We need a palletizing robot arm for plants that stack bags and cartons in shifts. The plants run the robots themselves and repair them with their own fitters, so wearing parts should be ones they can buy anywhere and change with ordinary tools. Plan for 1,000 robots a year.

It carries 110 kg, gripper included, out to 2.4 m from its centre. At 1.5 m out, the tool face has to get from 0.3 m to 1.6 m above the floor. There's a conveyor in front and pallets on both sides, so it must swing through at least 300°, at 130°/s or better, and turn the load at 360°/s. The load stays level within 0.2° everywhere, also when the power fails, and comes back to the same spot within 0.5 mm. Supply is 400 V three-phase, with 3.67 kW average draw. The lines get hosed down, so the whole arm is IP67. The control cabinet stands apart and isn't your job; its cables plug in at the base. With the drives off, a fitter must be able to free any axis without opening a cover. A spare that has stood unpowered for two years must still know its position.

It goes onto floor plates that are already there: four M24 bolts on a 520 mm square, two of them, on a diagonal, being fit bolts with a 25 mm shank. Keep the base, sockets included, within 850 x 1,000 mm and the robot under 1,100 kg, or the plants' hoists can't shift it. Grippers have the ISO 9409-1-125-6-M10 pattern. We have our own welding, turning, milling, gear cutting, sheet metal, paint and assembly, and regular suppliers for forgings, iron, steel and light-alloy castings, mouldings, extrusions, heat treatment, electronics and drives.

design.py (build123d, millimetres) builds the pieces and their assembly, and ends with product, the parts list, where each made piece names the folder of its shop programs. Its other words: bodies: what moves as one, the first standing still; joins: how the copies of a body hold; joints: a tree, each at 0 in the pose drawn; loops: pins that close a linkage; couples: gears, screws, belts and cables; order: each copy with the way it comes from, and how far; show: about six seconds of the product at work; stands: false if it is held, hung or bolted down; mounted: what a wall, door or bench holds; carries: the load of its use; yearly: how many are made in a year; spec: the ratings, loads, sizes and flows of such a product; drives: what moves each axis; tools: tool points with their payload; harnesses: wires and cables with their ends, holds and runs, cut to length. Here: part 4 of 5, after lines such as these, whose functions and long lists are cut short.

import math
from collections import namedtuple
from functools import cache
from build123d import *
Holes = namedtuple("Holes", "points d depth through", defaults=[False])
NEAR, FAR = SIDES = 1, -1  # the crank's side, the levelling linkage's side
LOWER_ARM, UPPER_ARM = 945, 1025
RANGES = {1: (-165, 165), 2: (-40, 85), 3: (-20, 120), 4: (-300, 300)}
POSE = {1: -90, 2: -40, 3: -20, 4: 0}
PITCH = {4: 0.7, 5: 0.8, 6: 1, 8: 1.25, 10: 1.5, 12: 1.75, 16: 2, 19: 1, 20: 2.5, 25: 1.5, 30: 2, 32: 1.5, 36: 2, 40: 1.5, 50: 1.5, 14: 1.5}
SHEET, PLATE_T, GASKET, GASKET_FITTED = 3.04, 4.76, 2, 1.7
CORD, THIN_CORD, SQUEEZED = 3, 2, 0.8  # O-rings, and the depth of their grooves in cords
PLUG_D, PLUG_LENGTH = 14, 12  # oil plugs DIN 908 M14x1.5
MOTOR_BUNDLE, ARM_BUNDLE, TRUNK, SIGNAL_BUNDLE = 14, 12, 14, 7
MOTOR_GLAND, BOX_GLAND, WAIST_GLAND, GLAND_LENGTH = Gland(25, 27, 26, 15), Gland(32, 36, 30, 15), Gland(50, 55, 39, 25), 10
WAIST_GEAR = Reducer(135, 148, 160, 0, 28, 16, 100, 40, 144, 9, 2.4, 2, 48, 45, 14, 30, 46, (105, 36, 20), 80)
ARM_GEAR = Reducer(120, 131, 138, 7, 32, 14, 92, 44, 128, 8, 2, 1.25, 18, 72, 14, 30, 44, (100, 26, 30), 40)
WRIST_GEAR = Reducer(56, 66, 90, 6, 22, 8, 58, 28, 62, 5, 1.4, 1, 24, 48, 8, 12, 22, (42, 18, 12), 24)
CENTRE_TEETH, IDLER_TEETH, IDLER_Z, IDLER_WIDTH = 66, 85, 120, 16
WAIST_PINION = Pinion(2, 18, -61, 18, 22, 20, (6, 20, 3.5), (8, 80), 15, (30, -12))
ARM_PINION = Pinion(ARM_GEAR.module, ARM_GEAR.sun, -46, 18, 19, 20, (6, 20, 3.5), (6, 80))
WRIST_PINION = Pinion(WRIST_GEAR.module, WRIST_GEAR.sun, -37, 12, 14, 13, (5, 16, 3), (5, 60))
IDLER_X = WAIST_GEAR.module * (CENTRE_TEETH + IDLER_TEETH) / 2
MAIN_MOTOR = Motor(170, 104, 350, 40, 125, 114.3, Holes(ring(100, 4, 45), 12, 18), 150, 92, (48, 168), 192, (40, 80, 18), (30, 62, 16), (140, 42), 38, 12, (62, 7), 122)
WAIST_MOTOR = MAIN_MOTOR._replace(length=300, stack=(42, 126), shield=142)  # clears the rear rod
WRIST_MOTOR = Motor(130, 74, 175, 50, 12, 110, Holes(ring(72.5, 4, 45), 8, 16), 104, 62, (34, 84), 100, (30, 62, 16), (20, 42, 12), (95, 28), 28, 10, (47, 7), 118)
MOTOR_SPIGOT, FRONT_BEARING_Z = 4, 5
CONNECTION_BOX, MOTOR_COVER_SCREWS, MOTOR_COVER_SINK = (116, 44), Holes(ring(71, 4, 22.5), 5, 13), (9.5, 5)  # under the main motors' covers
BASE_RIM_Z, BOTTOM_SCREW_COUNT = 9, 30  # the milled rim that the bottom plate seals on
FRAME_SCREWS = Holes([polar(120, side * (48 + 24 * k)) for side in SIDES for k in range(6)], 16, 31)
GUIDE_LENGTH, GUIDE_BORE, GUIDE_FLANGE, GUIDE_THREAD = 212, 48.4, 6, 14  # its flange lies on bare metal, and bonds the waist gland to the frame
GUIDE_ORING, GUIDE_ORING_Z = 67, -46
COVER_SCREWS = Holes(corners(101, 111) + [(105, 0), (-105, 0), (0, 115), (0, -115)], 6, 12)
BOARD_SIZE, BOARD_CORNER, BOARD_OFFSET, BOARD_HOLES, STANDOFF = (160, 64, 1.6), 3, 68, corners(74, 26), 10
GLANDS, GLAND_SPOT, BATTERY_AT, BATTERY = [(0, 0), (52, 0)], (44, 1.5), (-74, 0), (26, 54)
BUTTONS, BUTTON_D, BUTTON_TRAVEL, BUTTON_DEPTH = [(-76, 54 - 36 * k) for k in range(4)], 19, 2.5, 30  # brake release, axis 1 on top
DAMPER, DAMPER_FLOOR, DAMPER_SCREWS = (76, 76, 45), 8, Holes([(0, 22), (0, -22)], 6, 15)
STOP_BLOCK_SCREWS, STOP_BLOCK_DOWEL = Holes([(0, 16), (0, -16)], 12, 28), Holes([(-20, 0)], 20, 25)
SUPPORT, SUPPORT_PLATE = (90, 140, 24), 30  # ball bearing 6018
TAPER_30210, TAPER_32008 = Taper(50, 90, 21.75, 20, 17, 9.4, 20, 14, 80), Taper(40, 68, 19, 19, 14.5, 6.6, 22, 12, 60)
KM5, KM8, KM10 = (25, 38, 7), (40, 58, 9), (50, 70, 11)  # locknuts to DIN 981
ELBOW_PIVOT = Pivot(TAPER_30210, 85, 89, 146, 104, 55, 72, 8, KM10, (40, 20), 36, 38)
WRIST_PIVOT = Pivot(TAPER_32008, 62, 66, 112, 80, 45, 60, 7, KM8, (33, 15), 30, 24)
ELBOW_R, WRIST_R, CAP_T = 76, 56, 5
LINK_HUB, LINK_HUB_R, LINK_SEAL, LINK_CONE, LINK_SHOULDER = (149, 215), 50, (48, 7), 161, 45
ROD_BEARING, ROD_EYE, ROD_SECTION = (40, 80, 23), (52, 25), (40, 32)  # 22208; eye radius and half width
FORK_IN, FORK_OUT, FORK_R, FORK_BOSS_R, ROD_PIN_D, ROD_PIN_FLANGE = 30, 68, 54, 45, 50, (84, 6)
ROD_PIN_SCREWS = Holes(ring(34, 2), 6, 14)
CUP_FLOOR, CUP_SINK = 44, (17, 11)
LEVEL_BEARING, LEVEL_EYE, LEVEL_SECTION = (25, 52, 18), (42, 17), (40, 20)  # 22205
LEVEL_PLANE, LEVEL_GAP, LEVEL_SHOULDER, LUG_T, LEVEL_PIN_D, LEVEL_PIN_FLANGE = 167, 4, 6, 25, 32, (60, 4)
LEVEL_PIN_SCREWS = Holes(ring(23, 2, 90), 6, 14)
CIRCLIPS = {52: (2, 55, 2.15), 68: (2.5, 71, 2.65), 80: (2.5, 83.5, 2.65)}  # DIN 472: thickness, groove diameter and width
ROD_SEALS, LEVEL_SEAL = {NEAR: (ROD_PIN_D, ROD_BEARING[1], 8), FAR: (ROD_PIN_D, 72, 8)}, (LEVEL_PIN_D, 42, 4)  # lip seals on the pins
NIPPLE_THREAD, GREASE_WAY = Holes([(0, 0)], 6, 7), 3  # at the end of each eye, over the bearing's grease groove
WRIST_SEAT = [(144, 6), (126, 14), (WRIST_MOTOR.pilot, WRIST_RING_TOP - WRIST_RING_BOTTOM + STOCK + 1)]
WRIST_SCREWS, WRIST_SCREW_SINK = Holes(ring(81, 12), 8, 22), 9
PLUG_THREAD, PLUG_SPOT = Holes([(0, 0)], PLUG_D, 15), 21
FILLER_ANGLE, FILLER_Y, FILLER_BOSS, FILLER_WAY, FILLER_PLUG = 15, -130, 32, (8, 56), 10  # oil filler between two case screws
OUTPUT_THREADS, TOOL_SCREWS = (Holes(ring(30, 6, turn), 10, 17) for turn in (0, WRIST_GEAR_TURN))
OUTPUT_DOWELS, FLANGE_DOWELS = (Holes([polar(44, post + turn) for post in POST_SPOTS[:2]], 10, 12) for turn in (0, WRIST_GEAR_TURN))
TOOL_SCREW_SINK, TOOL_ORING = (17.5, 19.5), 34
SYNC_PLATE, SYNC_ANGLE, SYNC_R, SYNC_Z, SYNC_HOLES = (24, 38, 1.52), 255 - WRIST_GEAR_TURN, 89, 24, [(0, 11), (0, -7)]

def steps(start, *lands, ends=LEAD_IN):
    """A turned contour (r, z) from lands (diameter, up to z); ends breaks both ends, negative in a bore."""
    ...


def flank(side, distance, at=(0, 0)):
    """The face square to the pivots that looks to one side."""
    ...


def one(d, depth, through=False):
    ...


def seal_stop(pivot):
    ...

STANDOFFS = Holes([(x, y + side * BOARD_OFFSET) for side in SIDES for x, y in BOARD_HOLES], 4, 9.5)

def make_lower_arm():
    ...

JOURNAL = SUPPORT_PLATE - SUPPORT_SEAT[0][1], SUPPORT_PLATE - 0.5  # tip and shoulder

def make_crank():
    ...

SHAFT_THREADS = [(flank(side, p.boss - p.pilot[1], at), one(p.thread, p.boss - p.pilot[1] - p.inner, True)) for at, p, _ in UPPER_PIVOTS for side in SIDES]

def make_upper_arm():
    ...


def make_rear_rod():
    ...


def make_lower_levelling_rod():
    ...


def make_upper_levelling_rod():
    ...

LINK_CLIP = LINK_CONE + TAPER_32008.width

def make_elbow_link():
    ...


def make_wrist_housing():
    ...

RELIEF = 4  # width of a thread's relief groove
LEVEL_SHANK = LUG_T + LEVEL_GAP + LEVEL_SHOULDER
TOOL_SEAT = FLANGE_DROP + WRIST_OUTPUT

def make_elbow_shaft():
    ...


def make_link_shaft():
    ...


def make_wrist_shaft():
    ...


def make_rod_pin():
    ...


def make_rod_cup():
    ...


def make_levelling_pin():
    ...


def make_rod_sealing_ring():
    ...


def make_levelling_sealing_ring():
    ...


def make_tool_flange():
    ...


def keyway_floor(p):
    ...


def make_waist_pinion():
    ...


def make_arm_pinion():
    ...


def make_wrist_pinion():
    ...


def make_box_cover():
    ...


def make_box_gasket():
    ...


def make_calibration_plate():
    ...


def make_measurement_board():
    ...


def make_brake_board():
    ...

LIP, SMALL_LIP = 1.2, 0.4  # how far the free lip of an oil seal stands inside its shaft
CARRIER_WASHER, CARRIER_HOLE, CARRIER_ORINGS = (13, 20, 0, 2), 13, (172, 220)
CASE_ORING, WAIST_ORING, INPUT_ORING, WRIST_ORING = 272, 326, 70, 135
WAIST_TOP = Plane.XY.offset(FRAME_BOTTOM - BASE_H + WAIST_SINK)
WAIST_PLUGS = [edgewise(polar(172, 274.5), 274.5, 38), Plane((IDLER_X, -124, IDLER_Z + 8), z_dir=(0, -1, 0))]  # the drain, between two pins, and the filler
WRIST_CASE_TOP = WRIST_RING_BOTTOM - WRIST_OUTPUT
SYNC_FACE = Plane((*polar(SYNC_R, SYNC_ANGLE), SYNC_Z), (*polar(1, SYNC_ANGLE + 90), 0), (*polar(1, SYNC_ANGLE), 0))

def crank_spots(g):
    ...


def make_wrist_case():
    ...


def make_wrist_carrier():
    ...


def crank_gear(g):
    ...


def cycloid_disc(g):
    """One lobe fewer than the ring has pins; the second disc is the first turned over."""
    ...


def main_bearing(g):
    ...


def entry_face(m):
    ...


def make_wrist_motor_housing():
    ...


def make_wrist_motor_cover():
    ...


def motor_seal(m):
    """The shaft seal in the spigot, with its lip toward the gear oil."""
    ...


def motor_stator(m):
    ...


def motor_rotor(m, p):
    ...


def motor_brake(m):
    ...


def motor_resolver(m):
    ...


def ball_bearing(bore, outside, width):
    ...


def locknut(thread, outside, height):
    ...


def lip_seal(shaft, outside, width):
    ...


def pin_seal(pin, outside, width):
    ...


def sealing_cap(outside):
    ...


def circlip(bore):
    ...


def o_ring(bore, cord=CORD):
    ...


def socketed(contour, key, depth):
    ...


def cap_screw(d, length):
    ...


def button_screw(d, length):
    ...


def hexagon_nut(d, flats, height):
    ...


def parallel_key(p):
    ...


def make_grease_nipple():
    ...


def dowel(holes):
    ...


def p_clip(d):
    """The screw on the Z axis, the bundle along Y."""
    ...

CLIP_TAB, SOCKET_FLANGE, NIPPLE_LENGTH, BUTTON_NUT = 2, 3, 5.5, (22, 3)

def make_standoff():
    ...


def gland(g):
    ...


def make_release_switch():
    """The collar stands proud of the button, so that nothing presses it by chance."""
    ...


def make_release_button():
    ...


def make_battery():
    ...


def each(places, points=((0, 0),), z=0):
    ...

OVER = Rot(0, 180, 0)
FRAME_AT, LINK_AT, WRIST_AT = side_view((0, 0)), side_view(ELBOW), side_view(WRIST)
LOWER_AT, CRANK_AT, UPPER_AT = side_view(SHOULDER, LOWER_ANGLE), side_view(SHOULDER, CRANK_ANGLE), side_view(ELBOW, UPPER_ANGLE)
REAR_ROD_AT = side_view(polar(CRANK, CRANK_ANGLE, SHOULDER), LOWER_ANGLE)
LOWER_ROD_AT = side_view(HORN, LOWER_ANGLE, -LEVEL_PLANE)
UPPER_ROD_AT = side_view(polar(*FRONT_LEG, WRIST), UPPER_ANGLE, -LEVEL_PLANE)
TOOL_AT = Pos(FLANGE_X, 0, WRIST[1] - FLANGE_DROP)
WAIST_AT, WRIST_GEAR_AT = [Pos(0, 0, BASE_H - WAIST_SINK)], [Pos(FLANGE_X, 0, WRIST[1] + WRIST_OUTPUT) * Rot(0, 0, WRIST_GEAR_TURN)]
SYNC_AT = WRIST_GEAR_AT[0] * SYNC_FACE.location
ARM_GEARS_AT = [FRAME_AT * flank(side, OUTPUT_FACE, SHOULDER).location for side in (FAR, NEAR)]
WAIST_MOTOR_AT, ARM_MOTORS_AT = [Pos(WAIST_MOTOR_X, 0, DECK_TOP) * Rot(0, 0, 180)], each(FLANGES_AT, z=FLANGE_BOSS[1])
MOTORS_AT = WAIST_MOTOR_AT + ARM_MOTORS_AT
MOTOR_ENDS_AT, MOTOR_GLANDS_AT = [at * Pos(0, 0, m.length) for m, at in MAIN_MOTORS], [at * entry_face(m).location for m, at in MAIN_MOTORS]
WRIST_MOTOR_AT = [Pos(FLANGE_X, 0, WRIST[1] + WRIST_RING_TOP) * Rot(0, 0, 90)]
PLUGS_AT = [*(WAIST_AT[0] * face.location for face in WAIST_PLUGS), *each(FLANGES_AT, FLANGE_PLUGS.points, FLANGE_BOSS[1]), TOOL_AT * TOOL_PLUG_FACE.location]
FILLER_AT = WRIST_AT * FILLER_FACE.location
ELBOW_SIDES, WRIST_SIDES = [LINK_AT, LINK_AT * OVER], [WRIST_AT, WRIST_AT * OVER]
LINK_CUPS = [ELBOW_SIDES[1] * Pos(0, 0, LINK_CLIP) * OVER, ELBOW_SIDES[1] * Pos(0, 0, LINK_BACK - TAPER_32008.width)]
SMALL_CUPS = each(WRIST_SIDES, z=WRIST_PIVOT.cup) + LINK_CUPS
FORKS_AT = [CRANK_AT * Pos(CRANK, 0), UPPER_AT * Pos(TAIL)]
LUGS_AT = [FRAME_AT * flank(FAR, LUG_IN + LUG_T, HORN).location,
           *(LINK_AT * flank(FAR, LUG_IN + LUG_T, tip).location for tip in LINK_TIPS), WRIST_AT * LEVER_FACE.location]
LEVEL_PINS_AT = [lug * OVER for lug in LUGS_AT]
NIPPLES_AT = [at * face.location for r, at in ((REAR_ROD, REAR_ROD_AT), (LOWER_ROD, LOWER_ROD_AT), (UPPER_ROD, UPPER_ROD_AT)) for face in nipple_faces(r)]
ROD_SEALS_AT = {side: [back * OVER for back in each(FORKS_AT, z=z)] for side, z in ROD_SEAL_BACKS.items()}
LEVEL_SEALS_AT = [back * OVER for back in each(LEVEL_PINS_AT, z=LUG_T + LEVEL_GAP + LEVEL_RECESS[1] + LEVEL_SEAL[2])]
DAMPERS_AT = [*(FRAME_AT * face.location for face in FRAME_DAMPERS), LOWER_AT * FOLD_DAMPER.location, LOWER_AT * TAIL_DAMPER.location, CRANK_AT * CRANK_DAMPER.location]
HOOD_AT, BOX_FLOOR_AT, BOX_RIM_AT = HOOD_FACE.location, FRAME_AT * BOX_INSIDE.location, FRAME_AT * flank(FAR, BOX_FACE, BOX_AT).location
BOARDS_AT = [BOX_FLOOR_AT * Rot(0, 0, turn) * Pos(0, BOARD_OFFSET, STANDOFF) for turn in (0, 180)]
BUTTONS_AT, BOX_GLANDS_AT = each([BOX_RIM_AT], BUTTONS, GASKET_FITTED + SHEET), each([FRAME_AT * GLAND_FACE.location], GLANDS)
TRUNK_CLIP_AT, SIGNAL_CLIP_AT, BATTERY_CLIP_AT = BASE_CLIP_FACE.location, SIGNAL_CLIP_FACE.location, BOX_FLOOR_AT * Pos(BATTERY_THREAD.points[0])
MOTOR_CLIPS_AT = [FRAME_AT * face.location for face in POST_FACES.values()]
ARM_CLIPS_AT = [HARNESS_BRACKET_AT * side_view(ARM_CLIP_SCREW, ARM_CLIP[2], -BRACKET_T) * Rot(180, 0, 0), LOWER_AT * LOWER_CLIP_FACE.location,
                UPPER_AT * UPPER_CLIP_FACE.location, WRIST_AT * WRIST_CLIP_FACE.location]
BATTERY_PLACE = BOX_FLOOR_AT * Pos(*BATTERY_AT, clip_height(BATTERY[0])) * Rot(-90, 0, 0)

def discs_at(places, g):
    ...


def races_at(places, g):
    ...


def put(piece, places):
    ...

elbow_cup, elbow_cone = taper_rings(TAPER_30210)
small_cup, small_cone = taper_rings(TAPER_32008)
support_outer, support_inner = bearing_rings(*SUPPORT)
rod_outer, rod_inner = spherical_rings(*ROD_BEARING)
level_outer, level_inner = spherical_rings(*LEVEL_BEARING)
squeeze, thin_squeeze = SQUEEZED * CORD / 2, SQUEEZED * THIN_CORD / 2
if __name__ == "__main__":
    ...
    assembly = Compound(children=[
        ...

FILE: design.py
        *put(motor_seal(MAIN_MOTOR), ARM_MOTORS_AT),  # Arm motor seal
        *put(o_ring(MAIN_MOTOR.o_ring), each(MOTORS_AT, z=squeeze) + each(MOTOR_ENDS_AT, z=-MAIN_MOTOR.cover - squeeze)),  # Main motor O-ring
        *put(cap_screw(5, 45), each(MOTOR_ENDS_AT, MOTOR_COVER_SCREWS.points, -MOTOR_COVER_SINK[1])),  # Motor cover screw
        *put(gland(MOTOR_GLAND), MOTOR_GLANDS_AT),  # Motor gland
        *put(cap_screw(12, 140), each(MOTORS_AT, MAIN_MOTOR.screws.points, MAIN_MOTOR.flange)),  # Main motor screw
        *put(make_waist_pinion(), MOTORS_AT[:1]),  # Waist pinion
        *put(make_arm_pinion(), MOTORS_AT[1:]),  # Arm pinion
        *put(parallel_key(ARM_PINION), [at * keyway_floor(p).location for at, p in zip(MOTORS_AT, (WAIST_PINION, ARM_PINION, ARM_PINION))]),  # Main pinion key
        MOTORS_AT[0] * Pos(0, 0, WAIST_PINION.tip + WAIST_PINION.sunk) * OVER * cap_screw(*WAIST_PINION.screw),  # Waist pinion screw-1
        *put(cap_screw(*ARM_PINION.screw), [tip * OVER for tip in each(ARM_MOTORS_AT, z=ARM_PINION.tip)]),  # Main pinion screw

        LOWER_AT * make_lower_arm(),  # Lower arm-1
        CRANK_AT * make_crank(),  # Crank-1
        LOWER_AT * Pos(0, 0, JOURNAL[1] - SUPPORT[2]) * support_outer,  # Support bearing outer ring-1
        CRANK_AT * Pos(0, 0, JOURNAL[1] - SUPPORT[2]) * support_inner,  # Support bearing inner ring-1
        UPPER_AT * make_upper_arm(),  # Upper arm-1
        ELBOW_SIDES[0] * make_elbow_shaft(),  # Elbow shaft-1
        ELBOW_SIDES[1] * make_link_shaft(),  # Link shaft-1
        *put(pin_seal(ELBOW_PIVOT.land, ELBOW_PIVOT.seal, ELBOW_PIVOT.seal_w), each(ELBOW_SIDES, z=seal_stop(ELBOW_PIVOT))),  # Elbow seal
        *put(elbow_cup, each(ELBOW_SIDES, z=ELBOW_PIVOT.cup)),  # Elbow bearing outer ring
        *put(elbow_cone, each(ELBOW_SIDES, z=ELBOW_PIVOT.cup)),  # Elbow bearing inner ring
        *put(locknut(*KM10), each(ELBOW_SIDES, z=ELBOW_PIVOT.cup + TAPER_30210.width)),  # Elbow locknut
        ELBOW_SIDES[0] * Pos(0, 0, ELBOW_PIVOT.face) * sealing_cap(TAPER_30210.outside),  # Elbow cap-1
        ELBOW_SIDES[1] * Pos(0, 0, ELBOW_PIVOT.face) * OVER * pin_seal(LINK_SEAL[0], TAPER_30210.outside, LINK_SEAL[1]),  # Fork seal-1

        REAR_ROD_AT * make_rear_rod(),  # Rear rod-1
        *put(rod_outer, each(FORKS_AT, z=-ROD_BEARING[2] / 2)),  # Rod bearing outer ring
        *put(rod_inner, each(FORKS_AT, z=-ROD_BEARING[2] / 2)),  # Rod bearing inner ring
        *put(circlip(ROD_BEARING[1]), each(FORKS_AT, z=ROD_BEARING[2] / 2)),  # Rod circlip
        *put(pin_seal(*ROD_SEALS[NEAR]), ROD_SEALS_AT[NEAR]),  # Rod cup seal
        *put(pin_seal(*ROD_SEALS[FAR]), ROD_SEALS_AT[FAR]),  # Rod pin seal
        *put(make_grease_nipple(), NIPPLES_AT),  # Grease nipple
        *put(make_rod_sealing_ring(), [fork * flank(side, ROD_EYE[1]).location for fork in FORKS_AT for side in SIDES]),  # Rod sealing ring
        *put(make_rod_pin(), FORKS_AT),  # Rod pin
        *put(make_rod_cup(), FORKS_AT),  # Rod cup
        *put(cap_screw(10, 35), each(FORKS_AT, z=FORK_OUT - CUP_SINK[1])),  # Cup screw
        *put(button_screw(6, 16), each([fork * OVER for fork in FORKS_AT], ROD_PIN_SCREWS.points, FORK_OUT + ROD_PIN_FLANGE[1])),  # Rod pin screw

        LINK_AT * make_elbow_link(),  # Elbow link-1
        ELBOW_SIDES[1] * Pos(0, 0, LINK_HUB[0]) * pin_seal(LINK_SEAL[0], TAPER_32008.outside, LINK_SEAL[1]),  # Link seal-1
        ELBOW_SIDES[1] * Pos(0, 0, LINK_CLIP) * circlip(TAPER_32008.outside),  # Link circlip-1
        LOWER_ROD_AT * make_lower_levelling_rod(),  # Lower levelling rod-1
        UPPER_ROD_AT * make_upper_levelling_rod(),  # Upper levelling rod-1
        *put(make_levelling_pin(), LEVEL_PINS_AT),  # Levelling pin
        *put(button_screw(6, 16), each(LUGS_AT, LEVEL_PIN_SCREWS.points, LEVEL_PIN_FLANGE[1])),  # Levelling pin screw
        *put(make_levelling_sealing_ring(), [face * OVER for face in each(LEVEL_PINS_AT, z=LUG_T + LEVEL_GAP)]),  # Levelling sealing ring
        *put(pin_seal(*LEVEL_SEAL), LEVEL_SEALS_AT),  # Levelling seal
        *put(level_outer, each(LEVEL_PINS_AT, z=LEVEL_SHANK)),  # Levelling bearing outer ring
        *put(level_inner, each(LEVEL_PINS_AT, z=LEVEL_SHANK)),  # Levelling bearing inner ring
        *put(circlip(LEVEL_BEARING[1]), each(LEVEL_PINS_AT, z=LEVEL_SHANK + LEVEL_BEARING[2])),  # Levelling circlip
        *put(locknut(*KM5), each(LEVEL_PINS_AT, z=LEVEL_SHANK + LEVEL_BEARING[2])),  # Levelling locknut
        *put(sealing_cap(LEVEL_BEARING[1]), each(LEVEL_PINS_AT, z=LUG_T + LEVEL_GAP + 2 * LEVEL_EYE[1])),  # Levelling cap

        WRIST_AT * make_wrist_housing(),  # Wrist housing-1
        FILLER_AT * socketed(steps(-FILLER_PLUG, (PLUG_D, 0)), 7, 5),  # Filler plug-1
        *put(make_wrist_shaft(), WRIST_SIDES),  # Wrist shaft
        *put(pin_seal(WRIST_PIVOT.land, WRIST_PIVOT.seal, WRIST_PIVOT.seal_w), each(WRIST_SIDES, z=seal_stop(WRIST_PIVOT))),  # Pivot seal
        *put(small_cup, SMALL_CUPS),  # Pivot bearing outer ring
        *put(small_cone, SMALL_CUPS),  # Pivot bearing inner ring
        *put(locknut(*KM8), each([*SMALL_CUPS[:2], LINK_CUPS[1]], z=TAPER_32008.width)),  # Pivot locknut
        *put(sealing_cap(TAPER_32008.outside), each(WRIST_SIDES, z=WRIST_PIVOT.face) + each(ELBOW_SIDES[1:], z=LINK_HUB[1])),  # Pivot cap
        *put(make_wrist_case(), WRIST_GEAR_AT),  # Wrist reducer case
        *put(make_wrist_carrier(), WRIST_GEAR_AT),  # Wrist reducer carrier
        *put(crank_gear(WRIST_GEAR), each(WRIST_GEAR_AT, crank_spots(WRIST_GEAR))),  # Wrist crank gear
        *put(cycloid_disc(WRIST_GEAR), discs_at(WRIST_GEAR_AT, WRIST_GEAR)),  # Wrist cycloid disc
        *put(main_bearing(WRIST_GEAR), races_at(WRIST_GEAR_AT, WRIST_GEAR)),  # Wrist main bearing
        *put(lip_seal(2 * (WRIST_GEAR.carrier_r - LIP), 2 * WRIST_GEAR.race_r, 6), each(WRIST_GEAR_AT, z=WRIST_GEAR.seal)),  # Wrist reducer seal
        *put(o_ring(WRIST_ORING, THIN_CORD), each(WRIST_GEAR_AT, z=WRIST_CASE_TOP + WRIST_SEAT[0][1] - thin_squeeze)),  # Wrist O-ring
        *put(cap_screw(8, 65), [seat_ * OVER for seat_ in each(WRIST_GEAR_AT, WRIST_SCREWS.points, WRIST_GEAR.seal + WRIST_SCREW_SINK)]),  # Wrist case screw
        SYNC_AT * make_calibration_plate(),  # Calibration plate-1
        *put(button_screw(4, 8), each([SYNC_AT], SYNC_HOLES, SYNC_PLATE[2])),  # Calibration screw
        TOOL_AT * Pos(0, 0, TOOL_SEAT - thin_squeeze) * o_ring(TOOL_ORING, THIN_CORD),  # Tool flange O-ring-1
        *put(dowel(OUTPUT_DOWELS), each(WRIST_GEAR_AT, OUTPUT_DOWELS.points)),  # Flange dowel
        TOOL_AT * make_tool_flange(),  # Tool flange-1
        *put(cap_screw(10, 35), [seat_ * OVER for seat_ in each([TOOL_AT], TOOL_SCREWS.points, TOOL_SCREW_SINK[1])]),  # Tool flange screw

        *put(make_wrist_motor_housing(), WRIST_MOTOR_AT),  # Wrist motor housing
        *put(make_wrist_motor_cover(), WRIST_MOTOR_AT),  # Wrist motor cover
        *put(motor_stator(WRIST_MOTOR), WRIST_MOTOR_AT),  # Wrist motor stator
        *put(motor_rotor(WRIST_MOTOR, WRIST_PINION), WRIST_MOTOR_AT),  # Wrist motor rotor
        *put(ball_bearing(*WRIST_MOTOR.front), each(WRIST_MOTOR_AT, z=FRONT_BEARING_Z)),  # Wrist motor front bearing
        *put(ball_bearing(*WRIST_MOTOR.rear), each(WRIST_MOTOR_AT, z=WRIST_MOTOR.shield)),  # Wrist motor rear bearing
        *put(motor_brake(WRIST_MOTOR), WRIST_MOTOR_AT),  # Wrist motor brake
        *put(motor_resolver(WRIST_MOTOR), WRIST_MOTOR_AT),  # Wrist motor resolver
        *put(motor_seal(WRIST_MOTOR), WRIST_MOTOR_AT),  # Wrist motor seal
        *put(o_ring(WRIST_MOTOR.o_ring), each(WRIST_MOTOR_AT, z=squeeze)),  # Wrist motor O-ring
        *put(cap_screw(8, 25), each(WRIST_MOTOR_AT, WRIST_MOTOR.screws.points, WRIST_MOTOR.flange)),  # Wrist motor screw
        *put(make_wrist_pinion(), WRIST_MOTOR_AT),  # Wrist pinion
        WRIST_MOTOR_AT[0] * keyway_floor(WRIST_PINION).location * parallel_key(WRIST_PINION),  # Wrist pinion key-1
        WRIST_MOTOR_AT[0] * Pos(0, 0, WRIST_PINION.tip) * OVER * cap_screw(*WRIST_PINION.screw),  # Wrist pinion screw-1

        TRUNK_CLIP_AT * p_clip(TRUNK),  # Trunk clip-1
        SIGNAL_CLIP_AT * p_clip(SIGNAL_BUNDLE),  # Signal clip-1
        BATTERY_CLIP_AT * p_clip(BATTERY[0]),  # Battery clip-1
        *put(p_clip(MOTOR_BUNDLE), MOTOR_CLIPS_AT),  # Branch clip
        *put(p_clip(ARM_BUNDLE), ARM_CLIPS_AT),  # Arm clip
        *put(cap_screw(6, 10), each([TRUNK_CLIP_AT, BATTERY_CLIP_AT, *MOTOR_CLIPS_AT, *ARM_CLIPS_AT, SIGNAL_CLIP_AT], z=CLIP_TAB)),  # Clip screw
        *put(gland(BOX_GLAND), BOX_GLANDS_AT),  # Gland
        *put(make_standoff(), each([BOX_FLOOR_AT], STANDOFFS.points)),  # Standoff
        BOARDS_AT[0] * make_measurement_board(),  # Measurement board-1
        BOARDS_AT[1] * make_brake_board(),  # Brake board-1
        *put(cap_screw(4, 8), each([BOX_FLOOR_AT], STANDOFFS.points, STANDOFF + BOARD_SIZE[2])),  # Board screw
        BATTERY_PLACE * make_battery(),  # Battery-1
        BOX_RIM_AT * Pos(0, 0, (GASKET_FITTED - GASKET) / 2) * make_box_gasket(),  # Box gasket-1
        BOX_RIM_AT * Pos(0, 0, GASKET_FITTED) * make_box_cover(),  # Box cover-1
        *put(make_release_switch(), BUTTONS_AT),  # Release switch
        *put(make_release_button(), BUTTONS_AT),  # Release button
        *put(hexagon_nut(BUTTON_D, *BUTTON_NUT), each(BUTTONS_AT, z=-SHEET - BUTTON_NUT[1])),  # Release switch nut
        *put(cap_screw(6, 14), each([BOX_RIM_AT], COVER_SCREWS.points, GASKET_FITTED + SHEET)),  # Cover screw
    ])


# ---- The product

ABOVE, BELOW, FRONT, BEHIND, LEFT, RIGHT = [0, 0, 1], [0, 0, -1], [-1, 0, 0], [1, 0, 0], [0, -1, 0], [0, 1, 0]
WHITE, STEEL, BLACK = "#f1f0ec paint", "ground steel", "blackened steel"
MOTOR_PARTS = ("housing", "cover", "stator", "front bearing", "rear bearing", "brake", "resolver", "seal")


def spot(place, *point):
    return list((place * Pos(*point or (0, 0, 0))).position)


def way(place, *direction):
    return list((place * Pos(*direction)).position - place.position)


def copies(name, first, last=None):
    return [f"{name}-{k}" for k in (range(first, last + 1) if last else range(1, first + 1))]


def made(material, finish, *names):
    return {name: {"folder": name.lower().replace(" ", "_"), "material": material, "finish": finish} for name in names}


def bought(name, material, finish, grams, **more):
    return {"bought": name, "material": material, "finish": finish, "grams": grams, **more}


def threads(face, holes, male=False):
    return [{"male": male, "d": holes.d, "pitch": PITCH[holes.d], "from": spot(face.location, *at, 0), "to": spot(face.location, *at, -holes.depth)} for at in holes.points]


def reducer_pieces(size, name, grams, carrier_finish=STEEL, case_threads=(), carrier_threads=()):
    case, carrier_, crank, wheel, bearing, seal = grams
    return {f"{size} reducer case": bought(name, "alloy steel 42CrMo4", WHITE, case, threads=case_threads),
            f"{size} reducer carrier": bought(name, "ductile iron", carrier_finish, carrier_, threads=carrier_threads),
            f"{size} crank gear": bought(name, "case-hardening steel 16MnCr5", STEEL, crank),
            f"{size} cycloid disc": bought(name, "bearing steel 100Cr6", BLACK, wheel),
            f"{size} main bearing": bought(name, "bearing steel 100Cr6", STEEL, bearing),
            f"{size} reducer seal": bought(name, "rubber NBR", "black rubber", seal)}


def motor_pieces(size, name, m, p, grams):
    looks = [("aluminium A356", WHITE), ("aluminium A380", WHITE), ("electrical steel M270-35A", "copper"), ("bearing steel 100Cr6", STEEL),
             ("bearing steel 100Cr6", STEEL), ("mild steel S235", "zinc steel"), ("electrical steel M270-35A", "copper"), ("rubber FKM", "black rubber")]
    pieces = {f"{size} motor {part}": bought(name, *look, mass) for part, look, mass in zip(MOTOR_PARTS, looks, grams)}
    if size != "Wrist":
        pieces[f"{size} motor housing"]["threads"] = threads(Plane.XY.offset(m.length - m.cover), MOTOR_COVER_SCREWS) + threads(entry_face(m), one(MOTOR_GLAND.thread, GLAND_LENGTH + 4))
    shaft_thread = threads(flank(FAR, -p.reach), one(p.screw[0], 3 * p.screw[0]))
    return {**pieces, f"{size} motor rotor": bought(name, "steel C45", STEEL, grams[-1], threads=shaft_thread)}


def bearing_pieces(size, name, outer, inner):
    return {f"{size} bearing {part} ring": bought(name, "bearing steel 100Cr6", STEEL, grams) for part, grams in (("outer", outer), ("inner", inner))}


def locknut_piece(nut, grams):
    return bought(f"slotted bearing locknut DIN 981 KM{nut[0] // 5}, M{nut[0]}x1.5", "steel C45", BLACK, grams, threads=threads(flank(FAR, 0), one(nut[0], nut[2])))


def rubber(name, grams, finish="black rubber"):
    return bought(name, "rubber NBR", finish, grams)


WAIST_UNIT = "hollow cycloidal reducer with input gearbox, size 320, ratio 137.5, 3100 N m"
BUTTON_UNIT = "panel push button 19 mm, momentary, in a guard collar, 24 V DC 5 A, IP67, with panel seal and leads"
PIECES = {
    **made("ductile iron", WHITE, "Base", "Frame", "Motor flange", "Lower arm", "Crank", "Upper arm", "Rear rod", "Elbow link", "Lower levelling rod", "Upper levelling rod"),
    **made("aluminium A356", WHITE, "Wrist housing"),  # A356-T6, heat treated by the foundry before it is machined
    **made("alloy steel 42CrMo4", BLACK, "Elbow shaft", "Link shaft", "Wrist shaft"),
    **made("alloy steel 42CrMo4", WHITE, "Rod pin", "Rod cup", "Levelling pin"),
    **made("case-hardening steel 16MnCr5", STEEL, "Waist pinion", "Arm pinion", "Wrist pinion"),
    **made("steel C45", BLACK, "Tool flange", "Guide sleeve"),
    **made("steel C45", WHITE, "Stop block"),
    **made("acetal (POM)", "black plastic", "Rod sealing ring", "Levelling sealing ring"),
    **made("aluminium 6061-T6", "aluminium", "Cable guide"),
    **made("mild steel S235", "black paint", "Foot bracket"),
    **made("mild steel S235", WHITE, "Connector plate", "Stop pin"),
    **made("mild steel S235", "zinc steel", "Harness bracket"),
    **made("steel DC01", WHITE, "Box cover", "Bottom plate"),
    **made("steel DC01", BLACK, "Calibration plate"),
    **made("rubber NBR", "black rubber", "Connector gasket", "Box gasket", "Bottom gasket"),
    **made("FR4", "green plastic", "Measurement board", "Brake board"),
    **reducer_pieces("Waist", WAIST_UNIT, (19000, 56000, 1400, 5000, 1100, 60), WHITE, case_threads=threads(WAIST_PLUGS[0], PLUG_THREAD),
                     carrier_threads=threads(WAIST_TOP, FRAME_SCREWS) + threads(WAIST_PLUGS[1], PLUG_THREAD)),
    "Centre gear": bought(WAIST_UNIT, "case-hardening steel 16MnCr5", STEEL, 1600),
    "Centre tube": bought(WAIST_UNIT, "steel C45", STEEL, 870),
    "Centre tube O-ring": rubber(WAIST_UNIT, 2),
    "Idler gear": bought(WAIST_UNIT, "case-hardening steel 16MnCr5", STEEL, 2800),
    **reducer_pieces("Arm", "cycloidal reducer, size 320, ratio 177, 3100 N m", (9000, 20000, 1400, 3700, 900, 50)),
    **reducer_pieces("Wrist", "cycloidal reducer, size 40, ratio 57, 410 N m", (4900, 2500, 160, 600, 230, 15),
                     case_threads=threads(SYNC_FACE, Holes(SYNC_HOLES, 4, 9)), carrier_threads=threads(flank(FAR, 0), OUTPUT_THREADS)),
    **motor_pieces("Waist", "AC servo motor 400 V 4.5 kW 14 N m, 3600 rpm at most, with oil seal, connection box, resolver, thermistor and 24 V 32 N m spring brake",
                   WAIST_MOTOR, WAIST_PINION, (7000, 600, 7000, 370, 200, 4400, 200, 25, 5800)),
    **motor_pieces("Arm", "AC servo motor 400 V 5 kW 20 N m, 3600 rpm at most, with oil seal, connection box, resolver, thermistor and 24 V 48 N m spring brake",
                   MAIN_MOTOR, ARM_PINION, (8000, 600, 9500, 370, 200, 4400, 200, 25, 7500)),
    **motor_pieces("Wrist", "AC servo motor 400 V 1.5 kW 5 N m, 4000 rpm at most, with oil seal, resolver, thermistor and 24 V 8 N m spring brake",
                   WRIST_MOTOR, WRIST_PINION, (1800, 550, 2200, 200, 70, 1200, 200, 15, 1600)),
    **bearing_pieces("Support", "sealed ball bearing 6018-2RS C3, 90 x 140 x 24", 520, 640),
    **bearing_pieces("Elbow", "taper roller bearing 30210, 50 x 90 x 21.75", 180, 360),
    **bearing_pieces("Pivot", "taper roller bearing 32008, 40 x 68 x 19", 89, 181),
    **bearing_pieces("Rod", "spherical roller bearing 22208 W33, 40 x 80 x 23", 210, 320),
    **bearing_pieces("Levelling", "spherical roller bearing 22205 W33, 25 x 52 x 18", 75, 105),
    "Elbow locknut": locknut_piece(KM10, 140),
    "Pivot locknut": locknut_piece(KM8, 85),
    "Levelling locknut": locknut_piece(KM5, 28),
    **{f"{name} circlip": bought(f"bore circlip DIN 472 {bore} x {CIRCLIPS[bore][0]}", "spring steel", BLACK, grams, flexible=True)
       for name, bore, grams in (("Rod", 80, 22), ("Link", 68, 16), ("Levelling", 52, 8))},
    "Elbow seal": rubber("rotary shaft seal 55 x 72 x 8, type A, nbr", 37),
    "Fork seal": rubber("rotary shaft seal 48 x 90 x 7, type A, nbr", 55),
    "Link seal": rubber("rotary shaft seal 48 x 68 x 7, type A, nbr", 28),
    "Pivot seal": rubber("rotary shaft seal 45 x 60 x 7, type A, nbr", 18),
    **{f"{name} seal": rubber("rotary shaft seal {} x {} x {}, type A, nbr".format(*size), grams)
       for name, size, grams in (("Rod cup", ROD_SEALS[NEAR], 48), ("Rod pin", ROD_SEALS[FAR], 37), ("Levelling", LEVEL_SEAL, 4))},

    "Grease nipple": bought("flush grease nipple DIN 3405 A M6", "mild steel S235", "zinc steel", 2, threads=threads(Plane.XY, one(NIPPLE_THREAD.d, NIPPLE_LENGTH), True)),
    **{f"{name} cap": bought(f"rubber-covered steel end cap {d} x {CAP_T}", "steel DC01", WHITE, grams) for name, d, grams in (("Elbow", 90, 60), ("Pivot", 68, 35), ("Levelling", 52, 22))},
    **{f"{name} O-ring": {"bought": f"ORING {bore}x{cord}"} for name, bore, cord in (
        ("Waist", WAIST_ORING, CORD), ("Input", INPUT_ORING, CORD), ("Case", CASE_ORING, CORD), ("Wrist", WRIST_ORING, THIN_CORD),
        ("Main motor", MAIN_MOTOR.o_ring, CORD), ("Wrist motor", WRIST_MOTOR.o_ring, CORD), ("Tool flange", TOOL_ORING, THIN_CORD),
        ("Guide", GUIDE_ORING, CORD), ("Inner carrier", CARRIER_ORINGS[0], CORD), ("Outer carrier", CARRIER_ORINGS[1], CORD))},
    **{f"{name} screw": {"bought": f"ISO4762 {size}"} for name, size in (
        ("Socket", "M4x8"), ("Plate", "M6x14"), ("Frame", "M16x50"), ("Guide", "M6x16"), ("Harness bracket", "M6x16"), ("Carrier", "M12x120 12.9"),
        ("Waist pinion", "M8x80 12.9"), ("Damper", "M6x20"), ("Stop block", "M12x55 12.9"),
        ("Main pinion", "M6x80"), ("Wrist pinion", "M5x60"), ("Tool flange", "M10x35 12.9"), ("Clip", "M6x10"), ("Earth", "M6x12"), ("Board", "M4x8"), ("Cover", "M6x14"))},
    **{f"{name} screw": {"bought": size, "finish": finish} for name, size, finish in (
        ("Bracket", "ISO4762 M20x35", BLACK), ("Cup", "ISO4762 M10x35", BLACK), ("Calibration", "ISO7380 M4x8", BLACK), ("Bottom", "ISO7380 M5x12", BLACK), ("Base", "ISO4762 M12x40", WHITE),
        ("Case", "ISO4762 M12x55", WHITE), ("Wrist case", "ISO4762 M8x65", WHITE), ("Main motor", "ISO4762 M12x140", "zinc steel"), ("Motor cover", "ISO4762 M5x45", WHITE),
        ("Wrist motor", "ISO4762 M8x25", "zinc steel"), ("Rod pin", "ISO7380 M6x16", "zinc steel"), ("Levelling pin", "ISO7380 M6x16", "zinc steel"))},
    "Bracket bolt": {"bought": "ISO4017 M16x70", "finish": BLACK},
    "Bracket nut": {"bought": "ISO4032 M16", "finish": BLACK},
    "Carrier washer": bought("hardened washer for M12 cap screws, 13 x 20 x 2, 45 HRC", "spring steel", BLACK, 2.8),
    "Flange dowel": bought("hardened dowel pin ISO 8734 10 m6 x 24", "bearing steel 100Cr6", STEEL, 15),
    "Stop block dowel": bought("hardened dowel pin ISO 8734 20 m6 x 50", "bearing steel 100Cr6", STEEL, 122),
    "Stop pin screw": {"bought": "ISO4026 M10x25"},
    "Main pinion key": bought("parallel key DIN6885 A 6 x 6 x 20", "steel C45", STEEL, 5),
    "Wrist pinion key": bought("parallel key DIN6885 A 5 x 5 x 16", "steel C45", STEEL, 3),
    "Oil plug": bought("screw plug DIN908 M14x1.5 with captive seal, hexagon socket 6", "mild steel S235", "zinc steel", 18, threads=threads(Plane.XY, one(PLUG_D, PLUG_LENGTH), True)),
    "Filler plug": bought("taper screw plug DIN906 M14x1.5 with sealant, hexagon socket 7", "mild steel S235", "zinc steel", 9,
                          threads=threads(Plane.XY, one(PLUG_D, FILLER_PLUG), True)),
    "Damper": bought("polyurethane block buffer {} x {} x {}, 90 Shore A, on a steel plate for two M6".format(*DAMPER), "TPU", "#e6e3d8 plastic", 520),
    **{f"{name} clip": bought(f"cushioned steel harness clip for a {d} mm bundle, M6 eye", "mild steel S235", "zinc steel", d)
       for name, d in (("Trunk", TRUNK), ("Signal", SIGNAL_BUNDLE), ("Battery", BATTERY[0]), ("Branch", MOTOR_BUNDLE), ("Arm", ARM_BUNDLE))},
    **{name: bought(f"nickel-plated EMC cable gland M{g.thread} x 1.5 with O-ring, slit {ways}-hole insert and a contact round each screen, IP68", "brass C360", finish, grams,
                    threads=threads(Plane.XY, one(g.thread, GLAND_LENGTH), True))
       for name, g, ways, finish, grams in (("Gland", BOX_GLAND, "multi", "chrome", 95), ("Waist gland", WAIST_GLAND, 8, "chrome", 290), ("Motor gland", MOTOR_GLAND, 3, WHITE, 60))},
    "Release switch": bought(BUTTON_UNIT, "stainless steel 304", "stainless steel", 30, threads=threads(Plane.XY, one(BUTTON_D, 16), True)),
    "Release button": bought(BUTTON_UNIT, "stainless steel 304", "stainless steel", 4),
    "Release switch nut": bought(BUTTON_UNIT, "brass C360", "chrome", 4, threads=threads(flank(FAR, 0), one(BUTTON_D, BUTTON_NUT[1]))),
    "Standoff": bought("male-female hexagon standoff M4 x 10 + 8, 7 across flats", "brass C360", "brass", 4,
                       threads=threads(Plane.XY, one(4, 8), True) + threads(Plane.XY.offset(STANDOFF), one(4, 8))),
    "Power socket": bought("heavy-duty bulkhead connector 10 B with three 8-pin modules and earth, 400 V 16 A, IP67", "aluminium A380", "grey paint", 160),
    "Signal socket": bought("M23 flange connector, 9 pins, 60 V 7 A, IP67", "brass C360", "chrome", 70),
    "Battery": bought("lithium battery pack 3.6 V 7.2 Ah, not rechargeable, with fuse and lead", "PVC", "blue plastic", 52),
}
for name_, pivot_ in (("Elbow", ELBOW_PIVOT), ("Link", ELBOW_PIVOT), ("Wrist", WRIST_PIVOT)):
    PIECES[f"{name_} shaft"]["threads"] = threads(flank(FAR, -pivot_.inner - 1), one(pivot_.thread, pivot_.boss - pivot_.pilot[1] - pivot_.inner - RELIEF), True)
PIECES["Cable guide"]["threads"] = threads(Plane.XY.offset(GUIDE_FLANGE), one(WAIST_GLAND.thread, GUIDE_THREAD))
PIECES["Upper arm"]["threads"] = [thread for face, holes in SHAFT_THREADS for thread in threads(face, holes)]

# Each axis: size and number of its drive; the reducer and its place; size, number and place of the motor's face; fixed and driven body.
Drive = namedtuple("Drive", "size n gear at motor m motor_at fixed driven")
DRIVES = {1: Drive("Waist", 1, WAIST_GEAR, WAIST_AT[0], "Main", 1, MOTORS_AT[0], "frame", "frame"),
          2: Drive("Arm", 1, ARM_GEAR, ARM_GEARS_AT[0], "Main", 2, MOTORS_AT[1], "frame", "lower arm"),
          3: Drive("Arm", 2, ARM_GEAR, ARM_GEARS_AT[1], "Main", 3, MOTORS_AT[2], "frame", "crank"),
          4: Drive("Wrist", 1, WRIST_GEAR, WRIST_GEAR_AT[0], "Wrist", 1, WRIST_MOTOR_AT[0], "wrist", "flange")}


def case_of(axis):
    d = DRIVES[axis]
    return [f"{d.size} reducer case-{d.n}", f"{d.size} reducer seal-{d.n}", *copies(f"{d.size} main bearing", 2 * d.n - 1, 2 * d.n)]


def gears_of(axis):
    d = DRIVES[axis]
    return copies(f"{d.size} crank gear", 3 * d.n - 2, 3 * d.n), copies(f"{d.size} cycloid disc", 2 * d.n - 1, 2 * d.n)


def reducer_of(axis):
    cranks, wheels = gears_of(axis)
    return [*case_of(axis), f"{DRIVES[axis].size} reducer carrier-{DRIVES[axis].n}", *cranks, *wheels]


def motor_part(axis, part):
    return f"{DRIVES[axis].size} motor {part}-{DRIVES[axis].n}"


def stator_of(axis, but=None):
    return [motor_part(axis, part) for part in MOTOR_PARTS if part != but]


def pinion_screw(axis):
    d = DRIVES[axis]
    return f"{d.motor if axis > 1 else d.size} pinion screw-{d.n}"


def motor_screws(axis):
    return copies(f"{DRIVES[axis].motor} motor screw", 4 * DRIVES[axis].m - 3, 4 * DRIVES[axis].m)


def carrier_set(k):
    return [*(f"{name}-{k}" for name in ("Arm reducer carrier", "Inner carrier O-ring", "Outer carrier O-ring")),
            *copies("Carrier screw", 18 * k - 17, 18 * k), *copies("Carrier washer", 18 * k - 17, 18 * k)]


def rod_pin_set(k):
    return [f"{name}-{k}" for name in ("Rod pin", "Rod cup", "Cup screw", "Rod bearing inner ring")] + copies("Rod pin screw", 2 * k - 1, 2 * k)


def level_pin_set(k):
    return [f"Levelling {name}-{k}" for name in ("pin", "locknut", "bearing inner ring")] + copies("Levelling pin screw", 2 * k - 1, 2 * k)


def level_eye_set(k):
    return [f"Levelling {name}-{k}" for name in ("bearing outer ring", "circlip", "cap", "seal", "sealing ring")] + [f"Grease nipple-{k + 2}"]


def hinge(name, on, moves, at, axis=LEFT, **more):
    return {"name": name, "type": "hinge", "on": on, "moves": moves, "at": at, "axis": axis, **more}


def travel(axis):
    return [end - POSE[axis] for end in RANGES[axis]]


BODIES = {
    "base": ["Base-1", *case_of(1), "Waist reducer seal-2"],
    "frame": ["Frame-1", "Waist reducer carrier-1", "Centre tube-1", *copies("Centre tube O-ring", 2), "Input O-ring-1", *copies("Frame screw", 12),
              "Stop pin-1", "Stop pin screw-1", "Cable guide-1", "Guide O-ring-1", "Waist gland-1", *copies("Guide screw", 3), "Stop block dowel-1",
              "Harness bracket-1", *copies("Harness bracket screw", 2), *copies("Damper", 3), *copies("Damper screw", 6), "Stop block-1", *copies("Stop block screw", 2),
              *case_of(2), *case_of(3), *copies("Case O-ring", 2), *copies("Motor flange", 2), *copies("Case screw", 32), *copies("Oil plug", 2, 6),
              *stator_of(1), *stator_of(2), *stator_of(3), *copies("Main motor O-ring", 6), *copies("Main motor screw", 12), *copies("Motor cover screw", 12),
              *copies("Motor gland", 3), *level_pin_set(1), "Battery clip-1", *copies("Branch clip", 3), "Arm clip-1", *copies("Clip screw", 2, 6), *copies("Gland", 2),
              *copies("Standoff", 8), "Measurement board-1", "Brake board-1", *copies("Board screw", 8), "Battery-1", "Box gasket-1", "Box cover-1",
              *copies("Cover screw", 8), *copies("Release switch", 4), *copies("Release switch nut", 4)],
    "lower arm": ["Lower arm-1", *carrier_set(1), "Support bearing outer ring-1", *copies("Damper", 4, 5), *copies("Damper screw", 7, 10),
                  *copies("Elbow seal", 2), *copies("Elbow bearing outer ring", 2), "Elbow cap-1", "Fork seal-1", "Arm clip-2", "Clip screw-7"],
    "crank": ["Crank-1", *carrier_set(2), "Support bearing inner ring-1", "Damper-6", *copies("Damper screw", 11, 12), *rod_pin_set(1)],
    "rear rod": ["Rear rod-1", *copies("Rod bearing outer ring", 2), *copies("Rod circlip", 2), *copies("Rod cup seal", 2), *copies("Rod pin seal", 2),
                 *copies("Rod sealing ring", 4), *copies("Grease nipple", 2)],
    "upper arm": ["Upper arm-1", "Elbow shaft-1", "Link shaft-1", *copies("Elbow bearing inner ring", 2), *copies("Elbow locknut", 2), *rod_pin_set(2),
                  *copies("Wrist shaft", 2), *copies("Pivot bearing inner ring", 4), *copies("Pivot locknut", 3), "Arm clip-3", "Clip screw-8"],
    "link": ["Elbow link-1", "Link seal-1", "Link circlip-1", *copies("Pivot bearing outer ring", 3, 4), "Pivot cap-3", *level_pin_set(2), *level_pin_set(3)],
    "lower rod": ["Lower levelling rod-1", *level_eye_set(1), *level_eye_set(2)],
    "upper rod": ["Upper levelling rod-1", *level_eye_set(3), *level_eye_set(4)],
    "wrist": ["Wrist housing-1", *copies("Pivot seal", 2), *copies("Pivot bearing outer ring", 2), *copies("Pivot cap", 2), *level_pin_set(4), *case_of(4), "Arm clip-4", "Clip screw-9",
              "Wrist O-ring-1", "Filler plug-1", *copies("Wrist case screw", 12), "Calibration plate-1", *copies("Calibration screw", 2), *stator_of(4), "Wrist motor O-ring-1", *motor_screws(4)],
    "flange": ["Tool flange-1", "Tool flange O-ring-1", "Wrist reducer carrier-1", *copies("Tool flange screw", 6), *copies("Flange dowel", 2), "Oil plug-7"],
    **{f"button {axis}": [f"Release button-{axis}"] for axis in DRIVES},
}

JOINTS = [
    hinge("axis 1", "base", "frame", spot(WAIST_AT[0], 0, 0, WAIST_GEAR.hold / 2), ABOVE, range=travel(1)),
    hinge("axis 2", "frame", "lower arm", spot(LOWER_AT), range=travel(2), after={"axis 3": sum(RANGES[2]) / 2 - POSE[3]}),
    hinge("axis 3", "frame", "crank", spot(CRANK_AT), range=travel(3), after={"axis 2": sum(RANGES[3]) / 2 - POSE[2]}),
    hinge("elbow", "lower arm", "upper arm", spot(UPPER_AT)),
    hinge("wrist pivot", "upper arm", "wrist", spot(WRIST_AT)),
    hinge("axis 4", "wrist", "flange", spot(WRIST_GEAR_AT[0], 0, 0, WRIST_GEAR.hold / 2), ABOVE, range=travel(4)),
    hinge("crank pin", "crank", "rear rod", spot(REAR_ROD_AT)),
    hinge("link pivot", "upper arm", "link", spot(LINK_CUPS[0])),
    hinge("horn pin", "frame", "lower rod", spot(LOWER_ROD_AT)),
    hinge("link pin", "link", "upper rod", spot(UPPER_ROD_AT, UPPER_ARM, 0, 0)),
    hinge("centre gear", "frame", "centre gear", spot(WAIST_AT[0], 0, 0, IDLER_Z), ABOVE),
    hinge("idler gear", "frame", "idler gear", spot(WAIST_AT[0], IDLER_X, 0, IDLER_Z), ABOVE),
    *({"name": f"button {axis}", "type": "slide", "on": "frame", "moves": f"button {axis}", "at": spot(at), "axis": LEFT, "range": [0, BUTTON_TRAVEL]}
      for axis, at in zip(DRIVES, BUTTONS_AT)),
]
BODIES |= {"centre gear": ["Centre gear-1"], "idler gear": ["Idler gear-1"]}
COUPLES = []
for axis_, drive in DRIVES.items():
    line, g_, main = (LEFT if drive.size == "Arm" else ABOVE), drive.gear, f"axis {axis_}"
    cranks_, wheels_ = gears_of(axis_)
    for k_, (copy, centre) in enumerate(zip(cranks_, crank_spots(g_)), 1):
        name_ = f"eccentric {axis_}{'abc'[k_ - 1]}"
        BODIES[name_] = [copy]
        JOINTS.append(hinge(name_, drive.driven, name_, spot(drive.at, *centre, g_.hold / 2), line))
        COUPLES.append({"follows": name_, "drive": main, "ratio": -g_.pins, "between": [copy, f"{drive.size} reducer carrier-{drive.n}"], "unit": True})
    for k_, (copy, place_) in enumerate(zip(wheels_, discs_at([drive.at], g_)), 1):
        name_ = f"cycloid {axis_}{'ab'[k_ - 1]}"
        BODIES[name_] = [copy]
        JOINTS.append(hinge(name_, f"eccentric {axis_}a", name_, spot(Pos(place_.position - drive.at.position) * drive.at, *crank_spots(g_)[0], 0), line))
        COUPLES.append({"follows": name_, "drive": f"eccentric {axis_}a", "ratio": -1, "between": [copy, cranks_[0]], "unit": True})
    name_, pinion_ = f"rotor {axis_}", f"{drive.size} pinion-{drive.n}"
    BODIES[name_] = [pinion_, f"{drive.size} motor rotor-{drive.n}", f"{drive.motor} pinion key-{drive.m}", pinion_screw(axis_)]
    JOINTS.append(hinge(name_, drive.fixed, name_, spot(drive.motor_at, 0, 0, 10), line))
    if axis_ > 1:
        COUPLES.append({"follows": name_, "drive": main, "ratio": 1 + g_.pins * g_.planet / g_.sun, "between": [pinion_, cranks_[0]], "planet": True})
COUPLES += [
    {"follows": "centre gear", "drive": "eccentric 1a", "ratio": -WAIST_GEAR.planet / WAIST_GEAR.sun, "between": ["Centre gear-1", "Waist crank gear-1"]},
    {"follows": "idler gear", "drive": "centre gear", "ratio": -CENTRE_TEETH / IDLER_TEETH, "between": ["Idler gear-1", "Centre gear-1"]},
    {"follows": "rotor 1", "drive": "idler gear", "ratio": -IDLER_TEETH / WAIST_PINION.teeth, "between": ["Waist pinion-1", "Idler gear-1"]},
]

# Screws, stub shafts and locknuts are set with thread locker, and the taper bearings' inner rings have a light fit that their nuts can shift
JOINS = [
    *([copy, "Base-1", "press"] for copy in copies("Guide sleeve", 2)),
    ["Support bearing outer ring-1", "Lower arm-1", "glue"], ["Support bearing inner ring-1", "Crank-1", "press"],
    *([copy, "Lower arm-1", "press"] for copy in (*copies("Elbow seal", 2), *copies("Elbow bearing outer ring", 2), "Elbow cap-1", "Fork seal-1")),
    *([copy, "Wrist housing-1", "press"] for copy in (*copies("Pivot seal", 2), *copies("Pivot bearing outer ring", 2), *copies("Pivot cap", 2))),
    *([copy, "Elbow link-1", "press"] for copy in ("Link seal-1", "Pivot cap-3", *copies("Pivot bearing outer ring", 3, 4))),
    *([copy, "Rear rod-1", "press"] for copy in (*copies("Rod bearing outer ring", 2), *copies("Rod cup seal", 2), *copies("Rod pin seal", 2), *copies("Rod sealing ring", 4))),
    *([copy, "Wrist reducer carrier-1", "press"] for copy in copies("Flange dowel", 2)),
    *([f"Levelling {part}-{k}", f"{'Lower' if k < 3 else 'Upper'} levelling rod-1", "press"] for k in range(1, 5) for part in ("bearing outer ring", "cap", "seal", "sealing ring")),
    *([f"Elbow bearing inner ring-{k}", shaft, "press"] for k, shaft in enumerate(("Elbow shaft-1", "Link shaft-1"), 1)),
    *([f"Pivot bearing inner ring-{k}", shaft, "press"] for k, shaft in enumerate((*copies("Wrist shaft", 2), "Link shaft-1", "Link shaft-1"), 1)),
    ["Stop block dowel-1", "Stop block-1", "press"], ["Battery-1", "Battery clip-1", "clamp"],
]


def fit(direction, distance, *names):
    return {"put": list(names), "from": direction, "travel": distance}


def group(name, first, *rest):
    return {"group": name, "steps": [{"put": first}, *rest]}


def clip_steps(name, k, screw, place, distance=60):
    return [fit(way(place, 0, 0, 1), distance, f"{name} clip-{k}"), fit(way(place, 0, 0, 1), distance, f"Clip screw-{screw}")]


def damper_steps(*numbers):
    return [fit(way(DAMPERS_AT[k - 1], 0, 0, 1), *step) for k in numbers for step in ((60, f"Damper-{k}"), (70, *copies("Damper screw", 2 * k - 1, 2 * k)))]


def motor_cover_steps(axis):
    back = way(DRIVES[axis].motor_at, 0, 0, 1)
    return [fit(back, 15, f"Main motor O-ring-{axis + 3}"), fit(back, 15, motor_part(axis, "cover")), fit(back, 55, *copies("Motor cover screw", 4 * axis - 3, 4 * axis))]


def motor_steps(axis):
    d = DRIVES[axis]
    shaft, back = way(d.motor_at, 0, 0, -1), way(d.motor_at, 0, 0, 1)
    return [group(f"pinion {axis}", [f"{d.size} pinion-{d.n}"], fit(way(d.motor_at, 1, 0, 0), 30, f"{d.motor} pinion key-{d.m}")),
            group(f"motor {axis}", [*stator_of(axis, but="cover" if d.motor == "Main" else None), motor_part(axis, "rotor")], fit(shaft, 60, f"@pinion {axis}"),
                  fit(shaft, 110, pinion_screw(axis)), fit(shaft, 80, f"{d.motor} motor O-ring-{d.m}")),
            fit(back, 400, f"@motor {axis}"), fit(back, 400, *motor_screws(axis))]


def shoulder_steps(axis, side):
    n = DRIVES[axis].n
    return [group(f"reducer {axis}", reducer_of(axis), fit([-v for v in side], 20, f"Inner carrier O-ring-{n}", f"Outer carrier O-ring-{n}")),
            fit(side, 200, f"@reducer {axis}"), *(fit(side, 220, *copies(name, 18 * n - 17, 18 * n)) for name in ("Carrier washer", "Carrier screw")),
            fit(side, 100, f"Case O-ring-{n}"), fit(side, 100, f"Motor flange-{n}"), fit(side, 130, *copies("Case screw", 16 * n - 15, 16 * n)),
            fit(side, 60, *copies("Oil plug", 2 * n + 1, 2 * n + 2)), *motor_steps(axis)]


def pivot_steps(size, k, shaft, side):
    return [fit(side, 160, name) for name in (shaft, f"{size} seal-{k}", f"{size} bearing outer ring-{k}", f"{size} bearing inner ring-{k}", f"{size} locknut-{k}")]


def eye_steps(size, k, side):
    return [fit(side, 50, f"{size} bearing outer ring-{k}", f"{size} bearing inner ring-{k}"), fit(side, 40, f"{size} circlip-{k}")]


def nipple_step(k):
    return fit(way(NIPPLES_AT[k - 1], 0, 0, 1), 20, f"Grease nipple-{k}")


def level_eye_steps(k):
    outside, inside = way(LUGS_AT[k - 1], 0, 0, 1), way(LUGS_AT[k - 1], 0, 0, -1)
    return [*eye_steps("Levelling", k, inside), fit(outside, 20, f"Levelling seal-{k}"), fit(outside, 20, f"Levelling sealing ring-{k}"), nipple_step(k + 2)]


def rod_pin_steps(k):
    return [fit(RIGHT, 120, f"Rod pin-{k}"), fit(RIGHT, 30, *copies("Rod pin screw", 2 * k - 1, 2 * k)), fit(LEFT, 80, f"Rod cup-{k}"), fit(LEFT, 70, f"Cup screw-{k}")]


def level_pin_steps(k):
    outside, inside = way(LUGS_AT[k - 1], 0, 0, 1), way(LUGS_AT[k - 1], 0, 0, -1)
    return [fit(outside, 70, f"Levelling pin-{k}"), fit(outside, 30, *copies("Levelling pin screw", 2 * k - 1, 2 * k)),
            fit(inside, 25, f"Levelling locknut-{k}"), fit(inside, 20, f"Levelling cap-{k}")]


ORDER = [
    {"put": ["Base-1"]}, fit(BELOW, 40, *copies("Guide sleeve", 2)),
    fit(BELOW, 30, "Bottom gasket-1"), fit(BELOW, 30, "Bottom plate-1"), fit(BELOW, 30, *copies("Bottom screw", BOTTOM_SCREW_COUNT)),
    fit(ABOVE, 220, "Foot bracket-1"), fit(ABOVE, 240, "Bracket screw-1"), fit(FRONT, 80, "Bracket bolt-1"),
    {"put": ["Bracket nut-1"], "path": [[68, 0, 0], [0, 0, 120]]},
    group("waist reducer", [*reducer_of(1), "Waist reducer seal-2", "Centre gear-1", "Idler gear-1", "Centre tube-1", *copies("Centre tube O-ring", 2)],
          fit(BELOW, 20, "Waist O-ring-1"), *(fit(way(PLUGS_AT[k], 0, 0, 1), 100, f"Oil plug-{k + 1}") for k in range(2))),
    fit(ABOVE, 100, "@waist reducer"), fit(ABOVE, 160, *copies("Base screw", 3, 14)),
    *({"put": copies("Base screw", *pair), "path": [[0, 0, 45], [0, side * 200, 0]]} for pair, side in (((1, 2), 1), ((15, 16), -1))),
    group("turning frame", ["Frame-1"], fit(BELOW, 60, "Stop pin-1"), fit(FRONT, 200, "Stop pin screw-1"), *damper_steps(1, 2, 3)),
    fit(ABOVE, 20, "Input O-ring-1"), fit(ABOVE, 200, "@turning frame"), {"put": copies("Frame screw", 12), "path": [[0, 0, 200], [500, 0, 0]]},
    group("cable guide", ["Cable guide-1"], fit(BELOW, 180, "Guide O-ring-1"), fit(ABOVE, 30, "Waist gland-1")),
    fit(ABOVE, 300, "@cable guide"), fit(ABOVE, 60, *copies("Guide screw", 3)),
    fit(ABOVE, 650, "Harness bracket-1"), fit(ABOVE, 60, *copies("Harness bracket screw", 2)), *motor_steps(1),
    group("rear rod with bearings", ["Rear rod-1"], *eye_steps("Rod", 1, LEFT), *eye_steps("Rod", 2, LEFT), nipple_step(1), nipple_step(2),
          fit(LEFT, 20, *copies("Rod cup seal", 2)), fit(RIGHT, 20, *copies("Rod pin seal", 2)),
          fit(LEFT, 20, "Rod sealing ring-1", "Rod sealing ring-3"), fit(RIGHT, 20, "Rod sealing ring-2", "Rod sealing ring-4")),
    group("crank with bearing", ["Crank-1"], fit(RIGHT, 150, "Support bearing outer ring-1", "Support bearing inner ring-1"), *damper_steps(6)),
    group("lower arm and crank", ["Lower arm-1"], *damper_steps(4, 5), fit(LEFT, 220, "@crank with bearing"), fit(BEHIND, 300, "@rear rod with bearings"), *rod_pin_steps(1)),
    fit(ABOVE, 500, "@lower arm and crank"), *shoulder_steps(2, RIGHT), *shoulder_steps(3, LEFT),
    group("stop block", ["Stop block-1"], fit(LEFT, 40, "Stop block dowel-1")),
    {"put": ["@stop block"], "path": [[0, STOP_BLOCK_DOWEL.depth + 1, 0], [0, 0, 100]]}, fit(RIGHT, 66, *copies("Stop block screw", 2)),
    fit(way(LOWER_AT, 1, 0, 0), 300, "Upper arm-1"),
    *pivot_steps("Elbow", 1, "Elbow shaft-1", LEFT), fit(LEFT, 30, "Elbow cap-1"), *pivot_steps("Elbow", 2, "Link shaft-1", RIGHT), fit(RIGHT, 90, "Fork seal-1"),
    *rod_pin_steps(2),
    group("wrist unit", ["Wrist housing-1"], fit(BELOW, 20, "Wrist O-ring-1"), fit(BELOW, 60, *reducer_of(4)), fit(BELOW, 90, *copies("Wrist case screw", 12)),
          fit(BELOW, 20, *copies("Flange dowel", 2)), fit(BELOW, 20, "Tool flange O-ring-1"), fit(BELOW, 30, "Tool flange-1"), fit(BELOW, 70, *copies("Tool flange screw", 6)), fit(FRONT, 60, "Oil plug-7"),
          fit(way(FILLER_AT, 0, 0, 1), 40, "Filler plug-1"), fit(way(SYNC_AT, 0, 0, 1), 40, "Calibration plate-1"), fit(way(SYNC_AT, 0, 0, 1), 40, *copies("Calibration screw", 2))),
    fit(FRONT, 200, "@wrist unit"), *pivot_steps("Pivot", 1, "Wrist shaft-1", LEFT), fit(LEFT, 30, "Pivot cap-1"),
    *pivot_steps("Pivot", 2, "Wrist shaft-2", RIGHT), fit(RIGHT, 30, "Pivot cap-2"), *motor_steps(4),
